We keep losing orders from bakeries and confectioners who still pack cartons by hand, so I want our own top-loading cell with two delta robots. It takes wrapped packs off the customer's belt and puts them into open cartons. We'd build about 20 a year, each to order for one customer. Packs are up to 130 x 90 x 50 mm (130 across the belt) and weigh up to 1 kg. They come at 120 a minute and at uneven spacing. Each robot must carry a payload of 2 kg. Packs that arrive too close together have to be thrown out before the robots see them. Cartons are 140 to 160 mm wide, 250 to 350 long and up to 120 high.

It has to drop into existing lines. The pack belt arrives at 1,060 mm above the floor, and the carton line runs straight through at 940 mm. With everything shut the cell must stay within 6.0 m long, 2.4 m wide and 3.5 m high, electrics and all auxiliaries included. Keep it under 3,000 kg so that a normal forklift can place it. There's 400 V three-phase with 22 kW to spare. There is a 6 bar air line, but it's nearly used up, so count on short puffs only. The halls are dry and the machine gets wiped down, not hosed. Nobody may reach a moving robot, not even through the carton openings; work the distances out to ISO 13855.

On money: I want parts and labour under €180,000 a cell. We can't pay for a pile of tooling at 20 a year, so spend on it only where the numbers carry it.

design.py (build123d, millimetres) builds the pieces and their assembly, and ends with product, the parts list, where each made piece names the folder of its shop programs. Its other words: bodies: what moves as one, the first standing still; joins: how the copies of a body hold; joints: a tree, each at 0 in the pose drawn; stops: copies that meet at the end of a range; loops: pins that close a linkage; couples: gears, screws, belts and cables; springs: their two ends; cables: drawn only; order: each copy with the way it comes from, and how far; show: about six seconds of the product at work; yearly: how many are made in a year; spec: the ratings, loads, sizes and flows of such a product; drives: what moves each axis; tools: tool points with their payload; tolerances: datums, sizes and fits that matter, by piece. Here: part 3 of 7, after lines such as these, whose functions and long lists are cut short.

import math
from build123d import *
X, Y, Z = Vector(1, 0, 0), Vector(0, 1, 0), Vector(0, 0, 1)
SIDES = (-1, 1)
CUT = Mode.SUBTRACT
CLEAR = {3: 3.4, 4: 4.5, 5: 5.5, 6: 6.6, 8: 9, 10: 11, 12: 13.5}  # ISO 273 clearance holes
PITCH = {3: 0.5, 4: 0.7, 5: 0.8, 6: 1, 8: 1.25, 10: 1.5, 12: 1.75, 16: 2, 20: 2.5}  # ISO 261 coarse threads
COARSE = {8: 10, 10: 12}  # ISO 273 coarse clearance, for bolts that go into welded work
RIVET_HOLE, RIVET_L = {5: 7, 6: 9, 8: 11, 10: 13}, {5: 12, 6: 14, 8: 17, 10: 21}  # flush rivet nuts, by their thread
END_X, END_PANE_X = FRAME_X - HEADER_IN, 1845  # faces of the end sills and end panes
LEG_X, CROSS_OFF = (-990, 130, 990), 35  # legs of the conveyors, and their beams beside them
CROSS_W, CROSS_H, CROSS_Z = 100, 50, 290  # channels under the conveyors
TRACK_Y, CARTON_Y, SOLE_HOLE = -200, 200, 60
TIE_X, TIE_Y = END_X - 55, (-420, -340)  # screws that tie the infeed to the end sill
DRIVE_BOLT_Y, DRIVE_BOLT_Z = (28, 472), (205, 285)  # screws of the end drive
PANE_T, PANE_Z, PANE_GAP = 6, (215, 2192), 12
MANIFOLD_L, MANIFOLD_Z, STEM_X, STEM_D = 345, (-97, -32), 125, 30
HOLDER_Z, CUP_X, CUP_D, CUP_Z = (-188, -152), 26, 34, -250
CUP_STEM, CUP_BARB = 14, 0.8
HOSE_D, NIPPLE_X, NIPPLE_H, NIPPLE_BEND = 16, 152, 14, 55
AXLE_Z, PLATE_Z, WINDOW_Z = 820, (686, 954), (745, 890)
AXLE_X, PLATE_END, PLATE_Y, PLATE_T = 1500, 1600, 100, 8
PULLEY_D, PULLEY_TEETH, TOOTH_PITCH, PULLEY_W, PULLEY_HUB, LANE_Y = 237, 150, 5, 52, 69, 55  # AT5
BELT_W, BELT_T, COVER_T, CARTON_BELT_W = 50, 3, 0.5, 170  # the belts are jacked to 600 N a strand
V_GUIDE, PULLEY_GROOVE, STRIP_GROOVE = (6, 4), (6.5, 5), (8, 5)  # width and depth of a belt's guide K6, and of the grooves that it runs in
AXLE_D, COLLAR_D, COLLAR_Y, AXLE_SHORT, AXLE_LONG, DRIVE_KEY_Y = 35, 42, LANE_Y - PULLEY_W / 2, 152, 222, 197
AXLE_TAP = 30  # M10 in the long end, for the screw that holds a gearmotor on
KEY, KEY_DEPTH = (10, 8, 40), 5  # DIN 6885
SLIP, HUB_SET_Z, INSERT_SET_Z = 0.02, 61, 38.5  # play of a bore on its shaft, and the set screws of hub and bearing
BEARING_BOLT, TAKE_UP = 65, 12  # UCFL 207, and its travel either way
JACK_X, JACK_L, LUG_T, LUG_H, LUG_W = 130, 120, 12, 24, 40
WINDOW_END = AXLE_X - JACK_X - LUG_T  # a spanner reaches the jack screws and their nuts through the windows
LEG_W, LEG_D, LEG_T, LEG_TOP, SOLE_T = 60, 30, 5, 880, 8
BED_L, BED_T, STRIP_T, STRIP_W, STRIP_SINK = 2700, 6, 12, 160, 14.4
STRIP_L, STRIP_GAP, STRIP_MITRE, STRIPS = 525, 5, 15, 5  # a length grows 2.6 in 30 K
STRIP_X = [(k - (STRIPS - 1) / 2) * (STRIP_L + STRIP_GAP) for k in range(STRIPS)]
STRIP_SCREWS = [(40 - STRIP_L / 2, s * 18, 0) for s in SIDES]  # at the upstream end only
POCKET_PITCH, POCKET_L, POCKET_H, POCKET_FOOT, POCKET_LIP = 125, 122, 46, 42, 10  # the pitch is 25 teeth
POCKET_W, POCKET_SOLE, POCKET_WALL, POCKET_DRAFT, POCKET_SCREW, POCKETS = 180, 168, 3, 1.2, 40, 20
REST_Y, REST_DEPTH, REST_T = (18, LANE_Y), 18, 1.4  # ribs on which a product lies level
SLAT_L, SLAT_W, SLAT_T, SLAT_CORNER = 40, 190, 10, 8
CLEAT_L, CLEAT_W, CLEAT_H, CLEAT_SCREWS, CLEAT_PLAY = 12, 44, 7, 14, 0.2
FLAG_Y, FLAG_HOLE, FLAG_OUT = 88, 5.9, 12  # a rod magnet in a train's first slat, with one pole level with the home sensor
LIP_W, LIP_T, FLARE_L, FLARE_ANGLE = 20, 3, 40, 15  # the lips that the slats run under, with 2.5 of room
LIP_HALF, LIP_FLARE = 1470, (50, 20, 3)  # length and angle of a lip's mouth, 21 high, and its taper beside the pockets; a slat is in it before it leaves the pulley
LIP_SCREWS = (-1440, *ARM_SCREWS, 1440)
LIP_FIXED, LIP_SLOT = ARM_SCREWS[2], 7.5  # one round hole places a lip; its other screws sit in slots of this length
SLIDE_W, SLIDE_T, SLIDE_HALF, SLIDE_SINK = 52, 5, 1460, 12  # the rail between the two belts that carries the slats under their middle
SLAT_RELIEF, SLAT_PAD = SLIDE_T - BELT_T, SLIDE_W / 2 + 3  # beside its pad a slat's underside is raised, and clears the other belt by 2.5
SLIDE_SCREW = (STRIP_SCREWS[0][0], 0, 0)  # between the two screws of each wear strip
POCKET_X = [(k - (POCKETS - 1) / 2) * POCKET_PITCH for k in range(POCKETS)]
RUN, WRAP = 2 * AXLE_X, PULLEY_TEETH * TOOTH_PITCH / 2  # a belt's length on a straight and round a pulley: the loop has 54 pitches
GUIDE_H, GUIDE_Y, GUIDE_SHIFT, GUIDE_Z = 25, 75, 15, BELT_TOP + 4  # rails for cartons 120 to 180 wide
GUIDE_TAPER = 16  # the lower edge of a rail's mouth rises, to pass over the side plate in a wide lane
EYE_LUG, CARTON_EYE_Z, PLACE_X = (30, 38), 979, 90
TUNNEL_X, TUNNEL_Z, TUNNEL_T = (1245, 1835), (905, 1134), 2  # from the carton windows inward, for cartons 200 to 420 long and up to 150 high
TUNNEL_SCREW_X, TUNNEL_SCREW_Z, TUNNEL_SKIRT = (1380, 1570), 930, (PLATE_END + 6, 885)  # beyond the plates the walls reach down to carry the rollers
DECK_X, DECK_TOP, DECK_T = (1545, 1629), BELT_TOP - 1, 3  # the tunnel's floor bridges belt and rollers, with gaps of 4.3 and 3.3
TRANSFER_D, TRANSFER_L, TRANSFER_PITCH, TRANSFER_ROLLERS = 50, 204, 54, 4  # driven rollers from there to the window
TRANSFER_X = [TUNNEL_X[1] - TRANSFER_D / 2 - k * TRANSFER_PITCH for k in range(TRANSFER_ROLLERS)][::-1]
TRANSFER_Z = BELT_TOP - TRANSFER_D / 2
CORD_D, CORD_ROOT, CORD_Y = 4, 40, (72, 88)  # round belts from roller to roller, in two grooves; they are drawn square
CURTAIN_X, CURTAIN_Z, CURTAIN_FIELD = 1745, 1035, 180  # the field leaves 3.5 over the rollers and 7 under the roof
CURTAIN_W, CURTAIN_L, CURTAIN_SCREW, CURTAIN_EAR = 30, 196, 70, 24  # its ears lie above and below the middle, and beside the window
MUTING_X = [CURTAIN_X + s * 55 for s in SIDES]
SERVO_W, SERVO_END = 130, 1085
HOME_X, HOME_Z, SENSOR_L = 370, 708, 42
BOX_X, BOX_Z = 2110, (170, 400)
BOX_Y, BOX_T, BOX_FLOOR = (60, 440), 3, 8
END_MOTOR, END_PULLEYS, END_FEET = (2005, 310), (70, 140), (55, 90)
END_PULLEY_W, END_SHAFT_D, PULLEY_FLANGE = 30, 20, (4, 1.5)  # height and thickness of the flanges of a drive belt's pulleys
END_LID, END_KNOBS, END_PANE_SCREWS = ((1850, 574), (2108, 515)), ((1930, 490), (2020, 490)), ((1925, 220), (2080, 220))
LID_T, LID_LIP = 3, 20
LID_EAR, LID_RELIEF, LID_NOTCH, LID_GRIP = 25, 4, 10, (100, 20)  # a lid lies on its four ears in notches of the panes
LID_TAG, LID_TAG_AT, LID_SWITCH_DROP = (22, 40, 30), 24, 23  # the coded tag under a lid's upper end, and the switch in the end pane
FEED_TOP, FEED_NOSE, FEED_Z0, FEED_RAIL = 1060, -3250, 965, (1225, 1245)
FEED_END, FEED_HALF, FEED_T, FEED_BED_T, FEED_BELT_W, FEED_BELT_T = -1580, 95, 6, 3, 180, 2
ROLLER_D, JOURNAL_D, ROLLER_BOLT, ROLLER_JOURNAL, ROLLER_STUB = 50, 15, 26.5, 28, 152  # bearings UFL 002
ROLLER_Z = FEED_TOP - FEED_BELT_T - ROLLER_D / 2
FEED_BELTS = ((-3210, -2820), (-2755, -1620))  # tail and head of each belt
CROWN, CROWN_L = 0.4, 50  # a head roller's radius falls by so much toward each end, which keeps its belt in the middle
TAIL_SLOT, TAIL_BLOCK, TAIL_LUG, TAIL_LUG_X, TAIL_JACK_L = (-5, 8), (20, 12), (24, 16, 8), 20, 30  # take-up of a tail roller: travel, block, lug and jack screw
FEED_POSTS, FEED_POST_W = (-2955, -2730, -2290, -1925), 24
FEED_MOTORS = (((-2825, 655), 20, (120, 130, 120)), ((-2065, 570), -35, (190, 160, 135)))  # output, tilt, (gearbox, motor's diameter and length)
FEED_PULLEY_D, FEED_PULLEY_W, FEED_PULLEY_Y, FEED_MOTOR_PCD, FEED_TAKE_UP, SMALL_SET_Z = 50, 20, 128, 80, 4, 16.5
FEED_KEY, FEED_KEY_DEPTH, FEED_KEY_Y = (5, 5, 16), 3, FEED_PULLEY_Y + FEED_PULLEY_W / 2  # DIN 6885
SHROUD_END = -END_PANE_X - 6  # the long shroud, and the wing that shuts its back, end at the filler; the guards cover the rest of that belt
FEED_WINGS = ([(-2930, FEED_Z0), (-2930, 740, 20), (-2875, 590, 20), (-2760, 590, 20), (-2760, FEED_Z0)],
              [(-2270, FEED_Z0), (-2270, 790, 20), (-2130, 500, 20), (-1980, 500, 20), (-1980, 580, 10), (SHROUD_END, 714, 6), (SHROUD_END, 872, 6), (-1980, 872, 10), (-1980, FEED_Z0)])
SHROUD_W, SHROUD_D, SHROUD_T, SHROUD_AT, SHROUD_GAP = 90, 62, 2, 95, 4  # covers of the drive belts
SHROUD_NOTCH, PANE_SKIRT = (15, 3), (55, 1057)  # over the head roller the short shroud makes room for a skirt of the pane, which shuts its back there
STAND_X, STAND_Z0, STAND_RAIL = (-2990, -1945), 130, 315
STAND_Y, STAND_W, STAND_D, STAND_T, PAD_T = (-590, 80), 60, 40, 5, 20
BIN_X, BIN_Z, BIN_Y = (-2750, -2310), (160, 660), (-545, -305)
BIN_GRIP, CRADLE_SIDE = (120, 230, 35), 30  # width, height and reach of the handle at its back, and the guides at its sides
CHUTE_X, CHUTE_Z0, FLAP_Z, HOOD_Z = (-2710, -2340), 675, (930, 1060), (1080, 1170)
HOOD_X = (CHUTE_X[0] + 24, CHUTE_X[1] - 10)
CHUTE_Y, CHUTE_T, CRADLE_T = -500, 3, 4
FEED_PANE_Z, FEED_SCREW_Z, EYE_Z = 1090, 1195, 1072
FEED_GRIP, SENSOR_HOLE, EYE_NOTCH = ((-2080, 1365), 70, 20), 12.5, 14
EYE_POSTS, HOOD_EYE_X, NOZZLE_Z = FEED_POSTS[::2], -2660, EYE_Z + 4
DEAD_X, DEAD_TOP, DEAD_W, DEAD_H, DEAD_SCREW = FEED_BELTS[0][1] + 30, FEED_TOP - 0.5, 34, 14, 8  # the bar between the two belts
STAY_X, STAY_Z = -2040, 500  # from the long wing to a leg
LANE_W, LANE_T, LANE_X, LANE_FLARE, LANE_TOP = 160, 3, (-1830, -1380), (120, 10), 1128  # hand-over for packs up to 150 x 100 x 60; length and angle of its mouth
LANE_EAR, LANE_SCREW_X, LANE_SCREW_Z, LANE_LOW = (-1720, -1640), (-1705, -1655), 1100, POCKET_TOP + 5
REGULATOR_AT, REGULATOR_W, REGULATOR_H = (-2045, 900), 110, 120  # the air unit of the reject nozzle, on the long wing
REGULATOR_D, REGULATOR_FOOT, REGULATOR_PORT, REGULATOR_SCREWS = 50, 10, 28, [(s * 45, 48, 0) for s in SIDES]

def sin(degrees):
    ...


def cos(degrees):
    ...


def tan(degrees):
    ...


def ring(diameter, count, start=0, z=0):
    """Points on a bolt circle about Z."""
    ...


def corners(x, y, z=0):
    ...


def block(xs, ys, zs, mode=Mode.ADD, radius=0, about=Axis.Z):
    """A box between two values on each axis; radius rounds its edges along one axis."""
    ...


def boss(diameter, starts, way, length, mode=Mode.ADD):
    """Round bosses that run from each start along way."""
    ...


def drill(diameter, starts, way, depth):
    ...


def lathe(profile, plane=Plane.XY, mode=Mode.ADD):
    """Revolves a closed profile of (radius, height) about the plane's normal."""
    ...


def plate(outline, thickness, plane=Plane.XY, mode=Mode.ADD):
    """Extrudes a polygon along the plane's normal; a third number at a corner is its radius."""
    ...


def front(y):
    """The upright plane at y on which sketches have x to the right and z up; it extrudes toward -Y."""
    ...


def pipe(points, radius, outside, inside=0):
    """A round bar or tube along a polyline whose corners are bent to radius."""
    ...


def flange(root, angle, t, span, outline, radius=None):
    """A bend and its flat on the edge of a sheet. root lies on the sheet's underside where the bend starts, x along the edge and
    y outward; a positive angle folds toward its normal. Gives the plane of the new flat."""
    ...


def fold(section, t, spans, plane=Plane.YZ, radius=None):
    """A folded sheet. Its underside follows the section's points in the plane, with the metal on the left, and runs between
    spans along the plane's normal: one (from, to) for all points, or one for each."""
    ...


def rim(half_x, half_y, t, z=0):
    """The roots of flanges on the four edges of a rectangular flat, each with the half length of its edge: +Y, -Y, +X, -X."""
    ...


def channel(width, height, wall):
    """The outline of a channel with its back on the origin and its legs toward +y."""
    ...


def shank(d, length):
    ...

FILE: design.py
def make_cup_holder():
    """A stem with a hollow head and four barbed spigots."""
    (low, top), seat, w, r = HOLDER_Z, MANIFOLD_Z[0], CUP_X + 10, CUP_STEM / 2
    with BuildPart() as holder:
        block((-w, w), (-w, w), (low, top), radius=10)
        chamfer(holder.edges().group_by(Axis.Z)[-1], 9)
        lathe([(0, top), (STEM_D / 2, top), (STEM_D / 2, seat), (12, seat), (12, seat + 17), (11, seat + 18), (0, seat + 18)])
        for spot in corners(CUP_X, CUP_X, low):
            lathe([(0, 0), (r, 0), (r, -9), (r + CUP_BARB, -9), (r - 0.5, -14), (0, -14)], Plane(spot))
        block((4 - w, w - 4), (4 - w, w - 4), (low + 4, top - 12), CUT, 6)
        drill(17, [(0, 0, seat + 18)], -Z, seat + 18 - top + 12)
        drill(8, corners(CUP_X, CUP_X, low + 4), -Z, 18)
    return holder.part


def make_suction_cup():
    r, h, bore = CUP_D / 2, HOLDER_Z[0] - CUP_Z, CUP_STEM / 2 - 0.25  # it is stretched over its spigot
    folds = [(r - 6 * (k % 2), -26 - 6 * k) for k in range(5)]
    with BuildPart() as cup:
        lathe([(bore, 0), (11, 0), (11, -20), *folds, (r - 6, 6 - h), (r, -h), (r - 2, -h), (r - 8, 6 - h), *[(x - 2, z) for x, z in folds[::-1]], (bore, -20)])
    return cup.part


def make_hose_elbow():
    """Its socket leans toward -X."""
    lean = Plane.XY.offset(NIPPLE_H).rotated((0, -NIPPLE_BEND, 0))
    with BuildPart() as elbow:
        lathe([(0, -10), (8, -10), (8, 0), (11, 0), (11, NIPPLE_H), (0, NIPPLE_H)])
        with Locations((0, 0, NIPPLE_H)):
            Sphere(12.5)
        lathe([(0, 0), (12, 0), (12, 26), (10, 28), (10, 34), (0, 34)], lean)
        lathe([(0, 0), (5.5, 0), (5.5, NIPPLE_H), (8.05, NIPPLE_H), (8.05, 34), (0, 34)], lean, CUT)
        drill(11, [(0, 0, -10)], Z, NIPPLE_H + 12)
    return elbow.part


# Racetrack and carton belt

def make_track_plate():
    """Sketched in (x, z) of the cell; the bearings at the left end slide in slots."""
    uprights = [(LEG_X[0] - 55, LEG_X[0] + 15), (LEG_X[1] - 30, LEG_X[1] + 15), (LEG_X[2] - 15, LEG_X[2] + 55)]
    edges = [-WINDOW_END, *(x for pair in uprights for x in pair), WINDOW_END]
    with BuildPart() as side:
        block((-PLATE_END, PLATE_END), PLATE_Z, (0, PLATE_T), radius=30)
        for xs in zip(edges[::2], edges[1::2]):
            block(xs, WINDOW_Z, (0, PLATE_T), CUT, 20)
        for s in SIDES:
            block((s * (AXLE_X - 35), s * (PLATE_END + 50)), (AXLE_Z - 20, AXLE_Z + 20), (0, PLATE_T), CUT, 15)
        with BuildSketch():
            with Locations(*[(-AXLE_X, AXLE_Z + s * BEARING_BOLT) for s in SIDES]):
                SlotCenterToCenter(2 * TAKE_UP, CLEAR[12])
            with Locations(*[(AXLE_X, AXLE_Z + s * BEARING_BOLT) for s in SIDES]):
                Circle(CLEAR[12] / 2)
        extrude(amount=PLATE_T, mode=CUT)
        drill(12, [(HOME_X, HOME_Z, 0)], Z, PLATE_T)  # M12 x 1
        drill(6, [(s * x, TUNNEL_SCREW_Z, 0) for s in SIDES for x in TUNNEL_SCREW_X], Z, PLATE_T)  # M6
        for z, way in zip(PLATE_Z, (Y, -Y)):
            drill(4, [(x, z, PLATE_T / 2) for x in LIP_SCREWS], way, 12)  # M4
    return side.part


SLIDE_SCREWS = [(at + SLIDE_SCREW[0], 0, 0) for at in STRIP_X]


def make_track_bed():
    """Between the plates; its top is on z = 0."""
    with BuildPart() as bed:
        fold([(PLATE_Y, -36), (PLATE_Y, 0), (-PLATE_Y, 0), (-PLATE_Y, -36)], BED_T, (-BED_L / 2, BED_L / 2), radius=2 * BED_T)
        drill(6, [(at + x, y, 0) for at in STRIP_X for x, y, _ in STRIP_SCREWS], -Z, BED_T)  # M6
        drill(5, SLIDE_SCREWS, -Z, BED_T)  # M5
    return bed.part


def make_wear_strip():
    """One length, free to grow downstream; its ends are skew, so that no tooth drops into a joint."""
    l, w, skew = STRIP_L / 2, STRIP_W / 2, STRIP_W / 2 * tan(STRIP_MITRE)
    with BuildPart() as strip:
        plate([(-l - skew, -w), (l - skew, -w), (l + skew, w), (skew - l, w)], STRIP_T, Plane.XY.offset(-STRIP_T))
        with Locations(*[(0, s * LANE_Y, 0) for s in SIDES]):
            Box(2 * STRIP_L, STRIP_GROOVE[0], 2 * STRIP_GROOVE[1], mode=CUT)
        with Locations(*STRIP_SCREWS):
            CounterSinkHole(CLEAR[6] / 2, STRIP_SINK / 2, counter_sink_angle=90)
        drill(CLEAR[5], [SLIDE_SCREW], -Z, STRIP_T)
    return strip.part


def flared_strip(width, half, flare, angle, taper=0):
    """Along X, with its sliding face on z = 0; both ends are bent toward +Z as a lead-in."""
    rise, spans = flare * tan(angle), [(-width / 2, width / 2 - less) for less in (taper, 0, 0, taper)]
    fold([(-half - flare, rise), (-half, 0), (half, 0), (half + flare, rise)], LIP_T, spans, Plane.XZ)


def make_slide_rail():
    """It lies on the wear strips and reaches on between the pulleys; its top is on z = 0, and its ends are bent down as a lead-in."""
    drop = FLARE_L * tan(FLARE_ANGLE)
    with BuildPart() as rail:
        fold([(SLIDE_HALF + FLARE_L, -drop), (SLIDE_HALF, 0), (-SLIDE_HALF, 0), (-SLIDE_HALF - FLARE_L, -drop)], SLIDE_T, (-SLIDE_W / 2, SLIDE_W / 2), Plane.XZ, 2 * SLIDE_T)
        with Locations(*SLIDE_SCREWS):
            CounterSinkHole(CLEAR[5] / 2, SLIDE_SINK / 2, counter_sink_angle=90)
    return rail.part


def make_guide_lip():
    row = (LIP_W - PLATE_T) / 2
    with BuildPart() as lip:
        flared_strip(LIP_W, LIP_HALF, *LIP_FLARE)
        with BuildSketch():
            with Locations((LIP_FIXED, row)):
                Circle(CLEAR[4] / 2)
            with Locations(*[(x, row) for x in LIP_SCREWS if x != LIP_FIXED]):
                SlotOverall(LIP_SLOT, CLEAR[4])
        extrude(amount=LIP_T, mode=CUT)
    return lip.part


def make_carton_rail():
    with BuildPart() as rail:
        flared_strip(GUIDE_H, BED_L / 2, FLARE_L, FLARE_ANGLE, GUIDE_TAPER)
    return rail.part


def make_rail_arm():
    """Welded to the back of a carton rail; its slot sets the lane's width."""
    screw = PLATE_Y + PLATE_T / 2 - GUIDE_Y - LIP_T
    with BuildPart() as arm:
        with BuildSketch():
            Rectangle(LIP_W, screw + GUIDE_SHIFT + 10, align=(Align.CENTER, Align.MIN))
            with Locations((0, screw)):
                SlotCenterToCenter(2 * GUIDE_SHIFT, CLEAR[4], rotation=90, mode=CUT)
        extrude(amount=LIP_T)
    return arm.part


def make_photocell_lug():
    """It stands on a track plate's edge."""
    width, height = EYE_LUG
    with BuildPart() as lug:
        plate([(-width / 2, 0), (width / 2, 0), (width / 2, height, 10), (-width / 2, height, 10)], PLATE_T)
        drill(12, [(0, CARTON_EYE_Z - PLATE_Z[1], 0)], Z, PLATE_T)  # M12 x 1
    return lug.part


def tunnel_holes():
    """For the screws, the slot that a light curtain looks through, and the step that clears the bearing."""
    with BuildSketch(Plane.XZ) as holes:
        with Locations(*[(x, TUNNEL_SCREW_Z) for x in TUNNEL_SCREW_X]):
            Circle(CLEAR[6] / 2)
        with Locations(*[(x, TRANSFER_Z) for x in TRANSFER_X]):
            Circle(CLEAR[8] / 2)
        with Locations(*[(x, CARTON_EYE_Z) for x in MUTING_X]):
            Circle(SENSOR_HOLE / 2)
        with Locations(*[(CURTAIN_X - CURTAIN_EAR, CURTAIN_Z + s * CURTAIN_SCREW) for s in SIDES]):
            Circle(CLEAR[5] / 2)
        with Locations((CURTAIN_X, CURTAIN_Z)):
            RectangleRounded(12, CURTAIN_FIELD + 2, 2)
        with Locations((TUNNEL_SKIRT[0], TUNNEL_Z[0])):
            RectangleRounded(TUNNEL_X[1], TUNNEL_Z[0], 4, align=Align.MAX)
    extrude(holes.sketch, PLATE_Y + PLATE_T + TUNNEL_T, both=True, mode=CUT)


def make_carton_tunnel():
    """Roof and one wall, from a carton window over the rollers and the pulley; a channel so deep would strike the brake's ram."""
    w, top = PLATE_Y + PLATE_T + TUNNEL_T, TUNNEL_Z[1]
    with BuildPart() as tunnel:
        fold([(w, TUNNEL_SKIRT[1]), (w, top), (-w, top)], TUNNEL_T, TUNNEL_X)
        tunnel_holes()
    return tunnel.part


def make_tunnel_wall():
    with BuildPart() as wall:
        block(TUNNEL_X, (-PLATE_Y - PLATE_T - TUNNEL_T, -PLATE_Y - PLATE_T), (TUNNEL_SKIRT[1], TUNNEL_Z[1] - TUNNEL_T))
        tunnel_holes()
    return wall.part


def make_tunnel_floor():
    """The dead plate between belt and rollers, which also fills the belt's nip. Its tongue lies between the conveyor's plates; its top is on z = 0."""
    (x0, x1), heel, tongue, ear = DECK_X, PLATE_END + 2, PLATE_Y - 2, PLATE_Y + PLATE_T
    half = [(x0, tongue, 3), (heel, tongue, 2), (heel, ear), (x1, ear)]
    with BuildPart() as floor:
        plate([(x, -y, *rest) for x, y, *rest in half] + half[::-1], DECK_T, Plane.XY.offset(-DECK_T))
    return floor.part


def make_transfer_shell():
    """A roller's tube with its two bearing caps, and two grooves for the round belts."""
    r, h, root, w = TRANSFER_D / 2, TRANSFER_L / 2, CORD_ROOT / 2, CORD_D / 2 + 0.5
    half = [(r, h), (9.05, h), (9.05, h - 4), (16.05, h - 4), (16.05, h - 14), (9.05, h - 14), (9.05, h - 18), (root - 1.5, h - 18), (root - 1.5, h - 40), (r - 1.5, h - 40)]
    with BuildPart() as shell:
        lathe(half + [(x, -z) for x, z in half[::-1]])
        for z in CORD_Y:
            lathe([(root, z - w), (r, z - w), (r, z + w), (root, z + w)], mode=CUT)
    return shell.part


def make_transfer_axle(motor=False):
    """With motor, it carries the stator, and its lead leaves beside the tube."""
    h, end, core = TRANSFER_L / 2, PLATE_Y + PLATE_T, 18 if motor else 9
    half = [(core, h - 30), (9, h - 30), (9, h - 13.95), (16, h - 13.95), (16, h - 4.05), (9, h - 4.05), (9, end), (4, end), (4, end - 20), (0, end - 20)]
    with BuildPart() as spindle:
        lathe([(x, -z) for x, z in half[::-1]] + half)
    return spindle.part


CURTAIN_TAPS = [(-CURTAIN_EAR, s * CURTAIN_SCREW, 0) for s in SIDES]


def make_light_curtain():
    """Sender or receiver, upright along Y; its window is on z = 0."""
    w, l = CURTAIN_W / 2, CURTAIN_L / 2
    with BuildPart() as bar:
        block((-w, w), (-l, l), (0, CURTAIN_W), radius=4, about=Axis.Y)
        block((-5, 5), (-CURTAIN_FIELD / 2, CURTAIN_FIELD / 2), (0, 1), CUT, 2)
        for y in (-CURTAIN_SCREW, CURTAIN_SCREW):
            block((-CURTAIN_EAR - 8, -6), (y - 10, y + 10), (0, 12), radius=4)
        drill(5, CURTAIN_TAPS, Z, 10)
    return bar.part

def make_track_leg():
    with BuildPart() as leg:
        plate(channel(LEG_W, LEG_D, LEG_T), LEG_TOP - CROSS_Z - SOLE_T)
    return leg.part


def make_track_sole():
    w = PLATE_Y + PLATE_T + LEG_D + 7
    with BuildPart() as sole:
        block((-LEG_W / 2 - 7, CROSS_OFF + 35), (-w, w), (0, SOLE_T), radius=8)
        drill(COARSE[10], [(CROSS_OFF, s * SOLE_HOLE, 0) for s in SIDES], Z, SOLE_T)
    return sole.part


def make_jack_lug():
    with BuildPart() as lug:
        plate([(-LUG_W / 2, 0), (LUG_W / 2, 0), (LUG_W / 2, LUG_H, 6), (-LUG_W / 2, LUG_H, 6)], LUG_T)
        drill(10, [(0, LUG_H / 2 - 1, 0)], Z, LUG_T)  # M10
    return lug.part


def axle(long_end, keys):
    """Along Z; the keyways face +X."""
    r, c, (width, height, length) = AXLE_D / 2 - 0.01, COLLAR_D / 2, KEY
    with BuildPart() as shaft:
        lathe([(0, -AXLE_SHORT), (r - 1, -AXLE_SHORT), (r, 1 - AXLE_SHORT), (r, -COLLAR_Y), (c, -COLLAR_Y), (c, COLLAR_Y), (r, COLLAR_Y), (r, long_end - 1), (r - 1, long_end), (0, long_end)])
        with BuildSketch(Plane.YZ.offset(AXLE_D / 2 - KEY_DEPTH)):
            with Locations(*[(0, z) for z in keys]):
                SlotOverall(length, width, rotation=90)
        extrude(amount=height, mode=CUT)
    return shaft.part


def make_drive_axle():
    with BuildPart() as shaft:
        add(axle(AXLE_LONG, (-LANE_Y, LANE_Y, DRIVE_KEY_Y)))
        drill(10, [(0, 0, AXLE_LONG)], -Z, AXLE_TAP)  # M10
    return shaft.part


def make_tail_axle():
    return axle(AXLE_SHORT, (-LANE_Y, LANE_Y))


def toothed(diameter, teeth, width, depth):
    """The rim of a timing pulley."""
    with BuildSketch() as rim_sketch:
        Circle(diameter / 2)
        with PolarLocations(diameter / 2, teeth):
            Rectangle(2 * depth, 0.36 * math.pi * diameter / teeth, mode=CUT)
    extrude(rim_sketch.sketch, width)


def keyed_bore(diameter, width, over, length):
    drill(diameter, [(0, 0, 0)], Z, length)
    block((0, diameter / 2 + over), (-width / 2, width / 2), (0, length), CUT)


def pulley_wheel(hub):
    r, (width, depth) = PULLEY_D / 2, PULLEY_GROOVE
    toothed(PULLEY_D, PULLEY_TEETH, PULLEY_W, 1.2)
    for inner, outer, z in ((hub / 2, 102, (0, 19)), (hub / 2, 102, (PULLEY_W - 19, PULLEY_W)), (r - depth, r + 1, ((PULLEY_W - width) / 2, (PULLEY_W + width) / 2))):
        lathe([(inner, z[0]), (outer, z[0]), (outer, z[1]), (inner, z[1])], mode=CUT)
    drill(36, ring(146, 6), Z, PULLEY_W)


def make_track_pulley():
    with BuildPart() as pulley:
        pulley_wheel(66)
        boss(66, [(0, 0, PULLEY_W)], Z, PULLEY_HUB - PULLEY_W)
        keyed_bore(AXLE_D + SLIP, KEY[0], 3.3, PULLEY_HUB)
        drill(6, [(0, 0, HUB_SET_Z)], Y, 33)  # M6
    return pulley.part


def make_idler_pulley():
    with BuildPart() as pulley:
        pulley_wheel(84)
        lathe([(0, 0), (24.05, 0), (24.05, 3), (31.05, 3), (31.05, 17), (24.05, 17), (24.05, 35), (31.05, 35), (31.05, 49), (24.05, 49), (24.05, PULLEY_W), (0, PULLEY_W)], mode=CUT)
    return pulley.part


def make_idler_hub():
    """The sleeve and the two bearings 6007 of an idler."""
    with BuildPart() as hub:
        lathe([(0, 0), (24, 0), (24, 3.05), (31, 3.05), (31, 16.95), (24, 16.95), (24, 35.05), (31, 35.05), (31, 48.95), (24, 48.95), (24, PULLEY_HUB), (0, PULLEY_HUB)])
        keyed_bore(AXLE_D + SLIP, KEY[0], 3.3, PULLEY_HUB)
        drill(6, [(0, 0, HUB_SET_Z)], Y, 33)  # M6
    return hub.part


def make_belt(span, first, second, thickness, width):
    """An endless belt over a wheel of diameter first on the origin and one of diameter second at span along X."""
    lean = math.degrees(math.asin((first - second) / 2 / span))
    with BuildPart() as belt:
        with BuildSketch():
            for grow, mode in ((thickness, Mode.ADD), (0, CUT)):
                a, b = first / 2 + grow, second / 2 + grow
                ends = [(a * sin(lean), a * cos(lean)), (span + b * sin(lean), b * cos(lean)), (span + b * sin(lean), -b * cos(lean)), (a * sin(lean), -a * cos(lean))]
                with BuildLine():
                    Line(ends[0], ends[1])
                    ThreePointArc(ends[1], (span + b, 0), ends[2])
                    Line(ends[2], ends[3])
                    ThreePointArc(ends[3], (-a, 0), ends[0])
                make_face(mode=mode)
        extrude(amount=width / 2, both=True)
    return belt.part


def make_guided_belt(width, thickness, guide):
    """A conveyor's timing belt, with a guide along its toothed side at guide from its middle."""
    wide, deep = V_GUIDE
    with BuildPart() as belt:
        add(make_belt(RUN, PULLEY_D, PULLEY_D, thickness, width))
        add(Pos(0, 0, guide) * make_belt(RUN, PULLEY_D - 2 * deep, PULLEY_D - 2 * deep, deep, wide))  # its flanks slope
    return belt.part


def oval_flange(bolt, waist, ear, thickness, hole):
    """The two-bolt flange of a bearing, with its bolts along Y."""
    with BuildSketch() as oval:
        Circle(waist / 2)
        lean = math.degrees(math.asin((waist - ear) / 2 / bolt))
        half = [(waist / 2 * cos(lean), waist / 2 * sin(lean)), (ear / 2 * cos(lean), bolt + ear / 2 * sin(lean))]
        side = [(x, -y) for x, y in half[::-1]] + half
        Polygon(*side, *[(-x, y) for x, y in side[::-1]], align=None)
        with Locations((0, bolt), (0, -bolt)):
            Circle(ear / 2)
            Circle(hole / 2, mode=CUT)
    extrude(oval.sketch, thickness)


def make_bearing_housing():
    with BuildPart() as housing:
        oval_flange(BEARING_BOLT, 90, 32, 16, 14)
        lathe([(0, 16), (45, 16), (41, 34), (0, 34)])
        lathe([(0, 0), (24.05, 0), (24.05, 10), (30.05, 10), (30.05, 28), (24.05, 28), (24.05, 34), (0, 34)], mode=CUT)
    return housing.part


def make_bearing_insert():
    r = (AXLE_D + SLIP) / 2
    with BuildPart() as insert:
        lathe([(r, 2), (24, 2), (24, 10.05), (30, 10.05), (30, 27.95), (24, 27.95), (24, 43), (r, 43)])
        drill(6, [(0, 0, INSERT_SET_Z)], Y, 24)  # M6
    return insert.part


GEARBOX_Z, OUTPUT_L = (42, 148), 150
OUTPUT_SEAT, OUTPUT_DISC = AXLE_LONG - PLATE_Y - PLATE_T, 12  # the gearmotor is off its axle after 112, with 45 to spare before the cabinet
TRACK_PLUG = (190, 95, sum(GEARBOX_Z) / 2)


def make_track_gearmotor():
    """Its flange is on z = 0 and its motor lies along +X."""
    h, middle, end = SERVO_W / 2, sum(GEARBOX_Z) / 2, AXLE_X - SERVO_END
    with BuildPart() as case:
        oval_flange(BEARING_BOLT, 90, 32, 16, 14)
        boss(84, [(0, 0, 16)], Z, GEARBOX_Z[0] - 16)
        block((-55, 110), (-54, 54), GEARBOX_Z, radius=12)
        block((110, end), (-h, h), (middle - h, middle + h), radius=14, about=Axis.X)
        for x in (150, end - 70):
            block((x, x + 3), (-h, h), (middle - h, middle + h), CUT)
            block((x, x + 3), (2 - h, h - 2), (middle + 2 - h, middle + h - 2), radius=12, about=Axis.X)
        boss(27, [TRACK_PLUG], -Y, 34)
        lathe([(0, 0), (25.05, 0), (25.05, 60), (42.05, 60), (42.05, 140), (25.05, 140), (25.05, GEARBOX_Z[1]), (0, GEARBOX_Z[1])], mode=CUT)
    return case.part


def make_track_output():
    """The hollow shaft with its fixing disc; with the M10 out, a screw in the disc's M12 forces it off the axle."""
    with BuildPart() as output:
        lathe([(0, 2), (25, 2), (25, 60.05), (42, 60.05), (42, 139.95), (25, 139.95), (25, OUTPUT_L), (0, OUTPUT_L)])
        keyed_bore(AXLE_D + SLIP, KEY[0], 3.3, OUTPUT_SEAT)
        drill(AXLE_D, [(0, 0, OUTPUT_SEAT + OUTPUT_DISC)], Z, OUTPUT_L)
        drill(12 - PITCH[12], [(0, 0, OUTPUT_SEAT)], Z, OUTPUT_DISC)  # the core of its M12
    return output.part


CLEAT_HOLES = [(0, LANE_Y + s * CLEAT_SCREWS, 0) for s in SIDES]
CLEAT_INSERTS = [(x, y, 0) for x in POCKET_X for _, y, _ in CLEAT_HOLES]


def make_belt_cleats():
    """The soft cover on a track belt's back, with a cleat welded on over every 25th tooth; each is short enough to go round the pulleys."""
    with BuildPart() as cover:
        block((POCKET_X[0] - SLAT_L / 2, POCKET_X[-1] + SLAT_L / 2), (LANE_Y - BELT_W / 2, LANE_Y + BELT_W / 2), (-COVER_T, 0))
        with BuildSketch():
            with Locations(*[(x, LANE_Y) for x in POCKET_X]):
                RectangleRounded(CLEAT_L, CLEAT_W, 4)
        extrude(amount=CLEAT_H)
        drill(5, CLEAT_INSERTS, Z, CLEAT_H)
    return cover.part


def make_slat():
    """It sits on a cleat of the belt at +Y, slides on the rail under its middle, and clears the other belt, so the two trains move apart."""
    with BuildPart() as slat:
        with BuildSketch():
            RectangleRounded(SLAT_L, SLAT_W, SLAT_CORNER)
        extrude(amount=SLAT_T)
        with BuildSketch(Pos(0, LANE_Y)):
            RectangleRounded(CLEAT_L + CLEAT_PLAY, CLEAT_W + CLEAT_PLAY, 4)
        extrude(amount=CLEAT_H, mode=CUT)
        block((-SLAT_L, SLAT_L), (-SLAT_W, SLAT_PAD), (0, SLAT_RELIEF), CUT)
        drill(CLEAR[5], CLEAT_HOLES, Z, SLAT_T)
        drill(FLAG_HOLE, [(0, FLAG_Y, 0)], Z, SLAT_T)
    return slat.part


def pocket_body(wall):
    """A wedge that is deepest at its leading end; with wall, the room inside it."""
    slope = math.degrees(math.atan2(POCKET_H - POCKET_LIP, POCKET_L - POCKET_FOOT))
    knee = POCKET_H - POCKET_LIP + wall * (1 / cos(slope) + tan(slope))
    sections = []
    for z, tail in ((wall, POCKET_L / 2 - POCKET_FOOT + wall * tan(slope / 2)), (knee - 2 * wall * tan(slope), None), (POCKET_H, None)):
        inset = wall + (POCKET_H - z) * tan(POCKET_DRAFT)
        x0, x1 = inset - POCKET_L / 2 if tail is None else tail, POCKET_L / 2 - inset
        sections.append(Pos((x0 + x1) / 2, 0, z) * Wire.make_rect(x1 - x0, POCKET_SOLE + (POCKET_W - POCKET_SOLE) * z / POCKET_H - 2 * wall))
    return Solid.make_loft(sections, ruled=True)


def make_pocket():
    top, foot = POCKET_H - REST_DEPTH, REST_T / 2 + (POCKET_H - REST_DEPTH) * tan(POCKET_DRAFT / 2)
    with BuildPart() as pocket:
        add(pocket_body(0))
        add(pocket_body(POCKET_WALL), mode=CUT)
        inside = [edge for edge in pocket.edges(Select.LAST) if edge.center().Z < POCKET_H - 0.1]
        fillet(inside, POCKET_WALL / 2)
        with BuildPart():
            for y in (s * at for s in SIDES for at in REST_Y):
                plate([(y - foot, 0), (y + foot, 0), (y + REST_T / 2, top), (y - REST_T / 2, top)], POCKET_L, Plane.YZ.offset(-POCKET_L / 2))
            add(pocket_body(POCKET_WALL / 2), mode=Mode.INTERSECT)
        drill(CLEAR[5], [(POCKET_SCREW, s * y, 0) for s in SIDES for _, y, _ in CLEAT_HOLES], Z, POCKET_WALL)
    return pocket.part


def make_barrel_sensor():
    """M12 x 1, with its front nut on z = 0."""
    with BuildPart() as sensor:
        lathe([(0, -12), (6, -12), (6, 0), (9.5, 0), (9.5, 4), (6, 4), (6, 30), (5, 30), (5, SENSOR_L), (0, SENSOR_L)])
    return sensor.part


# End drive of the carton belt

def make_drive_box():
    (y0, y1), tab = BOX_Y, 55
    with BuildPart() as box:
        fold([(END_X + BOX_T, y0 - tab), (END_X + BOX_T, y0), (BOX_X, y0), (BOX_X, y1), (END_X + BOX_T, y1), (END_X + BOX_T, y1 + tab)], BOX_T, BOX_Z, Plane.XY)
        drill(CLEAR[8], [(END_X, y, z) for y in DRIVE_BOLT_Y for z in DRIVE_BOLT_Z], X, BOX_T)
        drill(RIVET_HOLE[6], [(x, y0, z) for x, z in END_PANE_SCREWS], Y, y1 - y0)
    return box.part


END_MOTOR_Y = CARTON_Y + DRIVE_KEY_Y - 26
END_FEET_AT = [(END_MOTOR[0] + x, END_MOTOR_Y - 115 + y, 0) for x, y, _ in corners(*END_FEET)]


def make_drive_floor():
    with BuildPart() as floor:
        block((END_X + 20, BOX_X - BOX_T), (BOX_Y[0] + BOX_T, BOX_Y[1] - BOX_T), (0, BOX_FLOOR), radius=8)
        with BuildSketch():
            with Locations(*END_FEET_AT):
                SlotCenterToCenter(12, CLEAR[8])
        extrude(amount=BOX_FLOOR, mode=CUT)
    return floor.part


def gear_room(radius):
    lathe([(0, 0), (radius + 0.05, 0), (radius + 0.05, -15), (radius + 10.05, -15), (radius + 10.05, -50), (0, -50)], mode=CUT)


def make_gear_shaft(diameter, length, key):
    """The output of a gearmotor whose face is on z = 0, with its key toward +X."""
    r = diameter / 2
    with BuildPart() as shaft:
        lathe([(0, length), (r - 0.5, length), (r, length - 0.5), (r, -15.05), (r + 10, -15.05), (r + 10, -49.95), (0, -49.95)])
        block((0, r + 2), (-key / 2, key / 2), (length - 20, length - 2))
    return shaft.part


END_PLUG = (0, -80, -230)


def make_end_gearmotor():
    """Its face is on z = 0, the motor lies toward -Z and the feet toward +Y."""
    foot = END_MOTOR[1] - BOX_Z[0] - BOX_FLOOR
    with BuildPart() as case:
        lathe([(0, 0), (50, 0), (68, -20), (68, -110), (60, -112), (60, -280), (52, -290), (0, -290)])
        block((-70, 70), (foot - 20, foot), (-220, -10), radius=8, about=Axis.Y)
        block((-35, 35), (50, foot - 20), (-200, -25))
        boss(22, [END_PLUG], Y, 24)
        gear_room(10)
        drill(8, [(x, foot, z - 115) for x, z, _ in corners(*END_FEET)], -Y, 16)
    return case.part


def make_timing_pulley(diameter, teeth, width, shaft, key, over, screw):
    """With a flange on either side."""
    high, thick = PULLEY_FLANGE
    with BuildPart() as pulley:
        toothed(diameter, teeth, width, 1.2)
        boss(diameter + 2 * high, [(0, 0, 0), (0, 0, width - thick)], Z, thick)
        keyed_bore(shaft + SLIP, key, over, width)
        drill(screw, [(0, 0, width / 2)], Y, diameter / 2)
    return pulley.part


def lid(ends, knobs, width, drop=0, grips=()):
    """A sloping cover between two panes, on which it lies with four ears. It has a tab for each knob, screw holes for its switch's tag at the
    upper end and, with drop, an apron at its second end. Its top is on z = 0."""
    (x0, z0), (x1, z1) = ends
    way = Vector(x1 - x0, z1 - z0).normalized()
    length, half, back = math.hypot(x1 - x0, z1 - z0), width / 2 - 2 * LID_T, 2 * LID_T
    tabs = [(Vector(x - x0, z - z0).dot(way), Vector(x - x0, z - z0).cross(way).Z - back) for x, z in knobs]
    end = length - back if drop else length
    first, last = LID_EAR + LID_RELIEF, length - LID_EAR - LID_RELIEF
    with BuildPart() as cover:
        block((0, end), (-half, half), (-LID_T, 0))
        for xs in ((0, LID_EAR), (length - LID_EAR, end - LID_RELIEF * bool(drop))):
            block(xs, (-width / 2 - PANE_T, width / 2 + PANE_T), (-LID_T, 0), radius=3)
        for s in SIDES:
            edge = [(first, LID_LIP - back)]
            for at, deep in tabs:
                edge += [(at - 14, LID_LIP - back), (at - 14, deep + 14, 10), (at + 14, deep + 14, 10), (at + 14, LID_LIP - back)]
            outline = [(s * x, *rest) for x, *rest in [(first, 0), *edge, (last, LID_LIP - back), (last, 0)]]
            flat = flange(Plane((0, s * half, -LID_T), s * X, Z), -90, LID_T, (s * first, s * last), outline)
            drill(RIVET_HOLE[6], [flat.from_local_coords((s * at, deep, 0)) for at, deep in tabs], flat.z_dir, LID_T)
        if drop:
            flange(Plane((end, 0, -LID_T), -Y, Z), -90 - math.degrees(math.atan2(way.Y, way.X)), LID_T, (-half, half), [(-half, 0), (half, 0), (half, drop), (-half, drop)])
        drill(CLEAR[4], [(tag_place(ends) + x, y, 0) for x, y, _ in TAG_SCREWS], -Z, LID_T)
        for at in grips:
            block((at - LID_GRIP[1] / 2, at + LID_GRIP[1] / 2), (-LID_GRIP[0] / 2, LID_GRIP[0] / 2), (-LID_T, 0), CUT, 9)
    return cover.part


TAG_SCREWS = [(0, s * 12, 0) for s in SIDES]


def tag_place(ends):
    """Along a lid from its first end."""
    return LID_TAG_AT if ends[0][1] > ends[1][1] else math.dist(*ends) - LID_TAG_AT


def make_lid_tag():
    length, width, depth = LID_TAG
    with BuildPart() as tag:
        block((-length / 2, length / 2), (-width / 2, width / 2), (-depth, 0), radius=4)
        drill(4, TAG_SCREWS, -Z, 12)
    return tag.part


def lid_edge(ends):
    """The top edge of a pane, from the lid's second end to its first: the ears lie in its two notches, which keep the lid from sliding."""
    first, second = (Vector(end) for end in ends)
    way, length = (second - first).normalized(), math.dist(*ends)
    up, step_at = Z.cross(way), LID_EAR + LID_RELIEF
    notches = [first + way * at + up * (rise - LID_T) for at, rise in ((length - step_at, 0), (length - step_at, LID_NOTCH), (step_at, LID_NOTCH), (step_at, 0))]
    return [(p.X, p.Y, LID_RELIEF) for p in (second - Y * LID_T / way.X, *notches, first - Y * LID_T / way.X)]


def make_drive_lid():
    return lid(END_LID, END_KNOBS, BOX_Y[1] - BOX_Y[0], END_LID[1][1] - BOX_Z[1] - 10)


def make_drive_pane():
    """Sketched in (x, z) of the cell."""
    (x0, _), (x1, _), heel, low, high = *END_LID, END_X + 10, BOX_Z[0] + 25, BOX_Z[1] + 4
    with BuildPart() as pane:
        plate([(x0, high, 6), (heel, high, 6), (heel, low, 6), (x1, low, 6), *lid_edge(END_LID)], PANE_T)
        drill(CLEAR[8], [(*spot, 0) for spot in END_PANE_SCREWS + END_KNOBS], Z, PANE_T)
    return pane.part


def make_star_knob():
    with BuildPart() as knob:
        lathe([*shank(6, 20), (9, 0), (9, 10), (20, 14), (20, 22), (15, 25), (0, 25)])
        drill(12, ring(46, 6, 0, 10), Z, 15)
    return knob.part


# Infeed

def feed_span(k):
    return math.dist(FEED_MOTORS[k][0], (FEED_BELTS[k][1], ROLLER_Z))


def drive_way(k):
    return (Vector(FEED_BELTS[k][1], ROLLER_Z) - Vector(FEED_MOTORS[k][0])).normalized()


def shroud_reach(k):
    """From the gearmotor to the head roller, or to the filler if that comes first."""
    return min(feed_span(k), (SHROUD_END - FEED_MOTORS[k][0][0]) / drive_way(k).X)


def shroud_spots(k):
    """The two pillars of a drive belt's cover, on the line from the gearmotor to the head roller."""
    return [tuple(Vector(FEED_MOTORS[k][0]) + drive_way(k) * at) for at in (SHROUD_AT, shroud_reach(k) - 55)]


def motor_spots(k):
    (x, z), tilt, _ = FEED_MOTORS[k]
    return [(x + u, z + v, 0) for u, v, _ in ring(FEED_MOTOR_PCD, 4, 45 + tilt)]


HOOD_SCREWS = [(x, 1020, 0) for x in (CHUTE_X[0] + 60, CHUTE_X[1] - 60)]


def feed_plate(wings):
    """A side of the infeed with the posts and rail of its guard, sketched in (x, z) of the cell."""
    top, w = FEED_TOP - FEED_BELT_T, FEED_POST_W / 2
    with BuildPart() as side:
        plate([(FEED_NOSE, top - 42, 8), (FEED_NOSE + 100, FEED_Z0), *(p for wing in wings for p in wing), (FEED_END, FEED_Z0, 8), (FEED_END, top, 8), (FEED_NOSE, top, 8)], FEED_T)
        for x in FEED_POSTS:
            block((x - w, x + w), (top, FEED_RAIL[0]), (0, FEED_T))
        block((FEED_POSTS[0] - w, FEED_POSTS[-1] + w), FEED_RAIL, (0, FEED_T))
        plate([(LANE_EAR[0], top), (LANE_EAR[1], top), (LANE_EAR[1], LANE_TOP - 8, 6), (LANE_EAR[0], LANE_TOP - 8, 6)], FEED_T)
        with BuildSketch():
            with Locations(*[(tail + sum(TAIL_SLOT) / 2, ROLLER_Z) for tail, _ in FEED_BELTS]):
                SlotCenterToCenter(TAIL_SLOT[1] - TAIL_SLOT[0], CLEAR[8])
            with Locations(*[(head, ROLLER_Z + 20) for _, head in FEED_BELTS]):
                SlotCenterToCenter(40, JOURNAL_D + 7, rotation=90)
        extrude(amount=FEED_T, mode=CUT)
        drill(6, [(head + s * ROLLER_BOLT, ROLLER_Z, 0) for _, head in FEED_BELTS for s in SIDES], Z, FEED_T)  # M6
        drill(6, [(x, FEED_SCREW_Z, 0) for x in FEED_POSTS] + [(x, LANE_SCREW_Z, 0) for x in LANE_SCREW_X], Z, FEED_T)  # M6
        drill(CLEAR[4], [(DEAD_X, DEAD_TOP - DEAD_SCREW, 0)], Z, FEED_T)
        if wings:
            drill(6, HOOD_SCREWS + shroud_spots(0) + shroud_spots(1) + [Vector(REGULATOR_AT) + spot for spot in REGULATOR_SCREWS], Z, FEED_T)  # M6
            drill(12, [(x, EYE_Z, 0) for x in EYE_POSTS], Z, FEED_T)  # M12 x 1
            with BuildSketch():
                for k, ((x, z), _, _) in enumerate(FEED_MOTORS):  # the gearmotors slide to tension their belts
                    with Locations(*motor_spots(k)):
                        SlotCenterToCenter(2 * FEED_TAKE_UP, CLEAR[6], rotation=math.degrees(math.atan2(ROLLER_Z - z, FEED_BELTS[k][1] - x)))
            extrude(amount=FEED_T, mode=CUT)
            drill(30, [(*spot, 0) for spot, _, _ in FEED_MOTORS], Z, FEED_T)
    return side.part


def make_feed_front_plate():
    return feed_plate(())


def make_feed_rear_plate():
    return feed_plate(FEED_WINGS)


def feed_bed(k):
    half = (FEED_BELTS[k][1] - FEED_BELTS[k][0]) / 2 - ROLLER_D / 2 - 15
    with BuildPart() as bed:
        fold([(FEED_HALF, -24), (FEED_HALF, 0), (-FEED_HALF, 0), (-FEED_HALF, -24)], FEED_BED_T, (-half, half))
    return bed.part


def make_short_bed():
    return feed_bed(0)


def make_long_bed():
    return feed_bed(1)


DEAD_SECTION = [(s * x, z) for s in SIDES for x, z in ((DEAD_W / 2, 0), (DEAD_W / 2, -1), (2, -DEAD_H))[::s]]


def make_dead_bar():
    """Along Y, with its top on z = 0; it carries short products from the first belt to the second."""
    with BuildPart() as bar:
        plate(DEAD_SECTION, 2 * FEED_HALF, front(FEED_HALF))
        for s in SIDES:
            drill(4, [(0, s * FEED_HALF, -DEAD_SCREW)], -s * Y, 14)  # M4
    return bar.part


def make_head_roller():
    r, j, h = ROLLER_D / 2, JOURNAL_D / 2 - 0.01, FEED_HALF - 2
    with BuildPart() as roller:
        lathe([(0, -h - ROLLER_JOURNAL), (j - 0.5, -h - ROLLER_JOURNAL), (j, 0.5 - h - ROLLER_JOURNAL), (j, -h), (r - 1, -h), (r - CROWN, 1 - CROWN - h),
               (r, CROWN_L - h), (r, h - CROWN_L), (r - CROWN, h - 1 + CROWN), (r - 1, h), (j, h),
               (j, ROLLER_STUB - 0.5), (j - 0.5, ROLLER_STUB), (0, ROLLER_STUB)])
        with BuildSketch(Plane.YZ.offset(JOURNAL_D / 2 - FEED_KEY_DEPTH)):
            with Locations((0, FEED_KEY_Y)):
                SlotOverall(FEED_KEY[2], FEED_KEY[0], rotation=90)
        extrude(amount=FEED_KEY[1], mode=CUT)
    return roller.part


def make_roller_shell():
    r, h = ROLLER_D / 2, FEED_HALF - 2
    half = [(r, h), (9.05, h), (9.05, h - 4), (16.05, h - 4), (16.05, h - 14), (9.05, h - 14), (9.05, h - 18), (r - 2.5, h - 18)]
    with BuildPart() as shell:
        lathe(half + [(x, -z) for x, z in half[::-1]])
    return shell.part


def make_roller_axle():
    h = FEED_HALF - 2
    half = [(9, h - 13.95), (16, h - 13.95), (16, h - 4.05), (9, h - 4.05), (9, FEED_HALF), (4, FEED_HALF), (4, FEED_HALF - 20), (0, FEED_HALF - 20)]
    with BuildPart() as spindle:
        lathe([(x, -z) for x, z in half[::-1]] + half)
    return spindle.part


def make_tail_block():
    """Under the head of a tail roller's bolt; the jack screw bears on its side."""
    width, thick = TAIL_BLOCK
    with BuildPart() as slider:
        block((-width / 2, width / 2), (-width / 2 - 2, width / 2 + 2), (0, thick), radius=3)
        Hole(CLEAR[8] / 2)
    return slider.part


def make_tail_lug():
    """Welded to a side plate; it takes the jack screw that tensions and squares a tail roller."""
    width, height, thick = TAIL_LUG
    with BuildPart() as lug:
        plate([(-width / 2, 0), (width / 2, 0), (width / 2, height, 4), (-width / 2, height, 4)], thick)
        drill(6, [(0, height / 2, 0)], Z, thick)  # M6
    return lug.part


def make_small_housing():
    with BuildPart() as housing:
        oval_flange(ROLLER_BOLT, 42, 15, 6, 7)
        lathe([(0, 6), (20, 6), (19, 14), (0, 14)])
        lathe([(0, 0), (11.05, 0), (11.05, 3), (15.05, 3), (15.05, 11), (11.05, 11), (11.05, 14), (0, 14)], mode=CUT)
    return housing.part


def make_small_insert():
    r = (JOURNAL_D + SLIP) / 2
    with BuildPart() as insert:
        lathe([(r, 1), (11, 1), (11, 3.05), (15, 3.05), (15, 10.95), (11, 10.95), (11, 20), (r, 20)])
        drill(4, [(0, 0, SMALL_SET_Z)], Y, 11)  # M4
    return insert.part


def feed_plug(k):
    """The cable gland on a gearmotor's terminal box."""
    box, d, length = FEED_MOTORS[k][2]
    return (-box / 2 - length / 2 + 20, d / 2 + 22, -d / 2 - 62)


def feed_gearmotor(k):
    """A worm gearmotor: its face is on z = 0, the motor lies toward -X and the terminal box toward +Y."""
    box, d, length = FEED_MOTORS[k][2]
    h, axis = box / 2, Plane((0, 0, -d / 2 - 5), Y, -X)
    with BuildPart() as case:
        block((-h, h), (-h, h), (-d - 10, 0), radius=22)
        lathe([(0, h), (d / 2 - 8, h), (d / 2 - 8, h + length - 45), (d / 2, h + length - 45), (d / 2, h + length - 8), (d / 2 - 12, h + length), (0, h + length)], axis)
        add([axis.location * Rot(0, 0, 20 * n) * Solid.make_box(10, 3, length - 47, Plane((d / 2 - 10, -1.5, h))) for n in range(18)])  # cooling fins
        block((-h - length + 30, -h - 5), (d / 2 - 12, d / 2 + 48), (-d / 2 - 50, -d / 2 + 40), radius=8, about=Axis.Y)
        boss(22, [feed_plug(k)], Z, 13)
        gear_room(JOURNAL_D / 2)
        drill(6, ring(FEED_MOTOR_PCD, 4, 45), -Z, 14)
    return case.part


def make_first_gearmotor():
    return feed_gearmotor(0)


def make_second_gearmotor():
    return feed_gearmotor(1)


def shroud(k, ends):
    """A tray over a drive belt, along X from the gearmotor; its outer face is on z = 0, and its two long walls, at -Y and +Y, reach to ends."""
    back = 2 * SHROUD_T
    start, half, wall = back - SHROUD_W / 2, SHROUD_W / 2 - back, SHROUD_D - SHROUD_GAP - back
    with BuildPart() as cover:
        plate([(start, -half), (ends[0], -half), (ends[1], half), (start, half)], SHROUD_T, Plane.XY.offset(-SHROUD_T))
        for s, end in zip(SIDES, ends):
            flange(Plane((0, s * half, -SHROUD_T), s * X, Z), -90, SHROUD_T, (s * start, s * end), [(s * start, 0), (s * end, 0), (s * end, wall), (s * start, wall)])
        for x, way in ((start, Y), (ends[0], -Y))[:2 - k]:
            flange(Plane((x, 0, -SHROUD_T), way, Z), -90, SHROUD_T, (-half, half), [(-half, 0), (half, 0), (half, wall), (-half, wall)])
        drill(CLEAR[6], [(SHROUD_AT, 0, 0), (shroud_reach(k) - 55, 0, 0)], -Z, SHROUD_T)
    return cover.part


def make_short_shroud():
    span, (along, deep) = feed_span(0), SHROUD_NOTCH
    with BuildPart() as cover:
        add(shroud(0, [span + SHROUD_W / 2 - 2 * SHROUD_T] * 2))
        block((span + along, span + SHROUD_W), (-SHROUD_W, SHROUD_W), (-SHROUD_D, SHROUD_GAP + deep - SHROUD_D), CUT)
    return cover.part


def make_long_shroud():
    """Its upper end is open, and cut along the filler; it lifts off outside the cell."""
    way, half = drive_way(1), SHROUD_W / 2 - 2 * SHROUD_T
    return shroud(1, [shroud_reach(1) - s * half * way.Y / way.X - 2 * SHROUD_T for s in SIDES])


def make_shroud_pillar():
    length = SHROUD_D - SHROUD_T
    with BuildPart() as pillar:
        plate([p[:2] for p in ring(10 / cos(30), 6)], length)
        boss(6, [(0, 0, 0)], -Z, FEED_T)
        drill(6, [(0, 0, length)], -Z, 14)
    return pillar.part


def stand_bar(length):
    with BuildPart() as bar:
        plate(channel(STAND_W, STAND_D, STAND_T), length)
    return bar.part


def make_stand_leg():
    return stand_bar(FEED_Z0 - STAND_Z0)


def make_stand_rail():
    return stand_bar(STAND_X[1] - STAND_X[0] - STAND_W)


def make_stand_bar():
    return stand_bar(STAND_Y[1] - STAND_Y[0] - 2 * STAND_D)


def make_stand_pad():
    with BuildPart() as pad:
        block((-STAND_W / 2, STAND_W / 2), (0, STAND_D + 4), (-PAD_T, 0), radius=4)
        drill(16, [(0, STAND_D / 2 + 2, 0)], -Z, PAD_T)  # M16
    return pad.part


def make_tie_plate():
    with BuildPart() as tie:
        block((STAND_X[1] - STAND_W / 2 + 8, 20 - TIE_X), (TIE_Y[0] - 25, TIE_Y[1] + 25), (0, FEED_T), radius=8)
        with BuildSketch():
            with Locations(*[(-TIE_X, y) for y in TIE_Y]):
                SlotCenterToCenter(10, CLEAR[8])
        extrude(amount=FEED_T, mode=CUT)
    return tie.part


def make_wing_stay():
    """It keeps the long wing, and with it the second gearmotor's shaft, from leaning."""
    with BuildPart() as stay:
        block((STAY_X, STAND_X[1] - STAND_W / 2), (TRACK_Y + FEED_HALF, STAND_Y[1]), (-FEED_T, 0))
    return stay.part


def make_bin_cradle():
    """The bin slides out to the rear between its two sides."""
    y, z, (x0, x1) = STAND_Y[0] + STAND_D, BIN_Z[0] - CRADLE_T, (BIN_X[0] + 1, BIN_X[1] - 1)
    near, far = y + 4 * CRADLE_T, BIN_Y[1] + 10
    with BuildPart() as cradle:
        fold([(y, STAND_RAIL + STAND_W / 2), (y, z), (far, z)], CRADLE_T, (x0, x1))
        for root, half in rim((x1 - x0) / 2, (far - near) / 2, CRADLE_T, z)[2:]:
            flange(Plane(root.origin + Vector(x0 + x1, near + far) / 2, root.x_dir, Z), 90, CRADLE_T, (-half, half), [(-half, 0), (half, 0), (half, CRADLE_SIDE), (-half, CRADLE_SIDE)])
    return cradle.part


def make_reject_bin():
    x, (width, z, reach) = sum(BIN_X) / 2, BIN_GRIP
    with BuildPart() as box:
        block(BIN_X, BIN_Y, BIN_Z, radius=16)
        chamfer(box.edges().group_by(Axis.Z)[0], 5)
        add(pipe([(x + s * width / 2, BIN_Y[1] + y, z) for s in SIDES for y in (-2, reach)[::-s]], 15, 14))
        block((BIN_X[0] + 4, BIN_X[1] - 4), (BIN_Y[0] + 4, BIN_Y[1] - 4), (BIN_Z[0] + 6, BIN_Z[1]), CUT, 12)
    return box.part


FLAP_SCREWS = [(x, CHUTE_Y, FLAP_Z[0] + 25) for x in (CHUTE_X[0] + 40, CHUTE_X[1] - 40)]


def make_reject_chute():
    (x0, x1), y = CHUTE_X, TRACK_Y - FEED_HALF - FEED_T
    with BuildPart() as chute:
        fold([(x0 + 24, y), (x0 + 24, CHUTE_Y), (x1, CHUTE_Y), (x1, y)], CHUTE_T, (CHUTE_Z0, FEED_TOP - FEED_BELT_T), Plane.XY)
        block((x0 + 70, x1 - 46), (CHUTE_Y, CHUTE_Y + CHUTE_T), (FLAP_Z[0] + 45, FEED_TOP + 20), CUT, 8, Axis.Y)
        drill(RIVET_HOLE[6], [(x + 12, *rest) for x, *rest in FLAP_SCREWS], Y, CHUTE_T)
    return chute.part


def make_chute_flap():
    """Over the chute's inspection opening, sketched in (x, z) of the cell."""
    with BuildPart() as flap:
        block(CHUTE_X, FLAP_Z, (0, PANE_T), radius=6)
        drill(CLEAR[8], [(x + 12, z, 0) for x, _, z in FLAP_SCREWS], Z, PANE_T)
    return flap.part

def make_reject_hood():
    """Over the belt; its rear wall carries the nozzle that blows rejects into the chute."""
    y = TRACK_Y + FEED_HALF + FEED_T + CHUTE_T
    with BuildPart() as hood:
        fold([(y, 1000), (y, HOOD_Z[1]), (CHUTE_Y, HOOD_Z[1]), (CHUTE_Y, HOOD_Z[0])], CHUTE_T, HOOD_X)
        drill(CLEAR[6], [(x, y, z) for x, z, _ in HOOD_SCREWS], -Y, CHUTE_T)
        drill(SENSOR_HOLE, [(x, y, NOZZLE_Z) for x in (HOOD_EYE_X, sum(CHUTE_X) / 2)], -Y, CHUTE_T)
    return hood.part
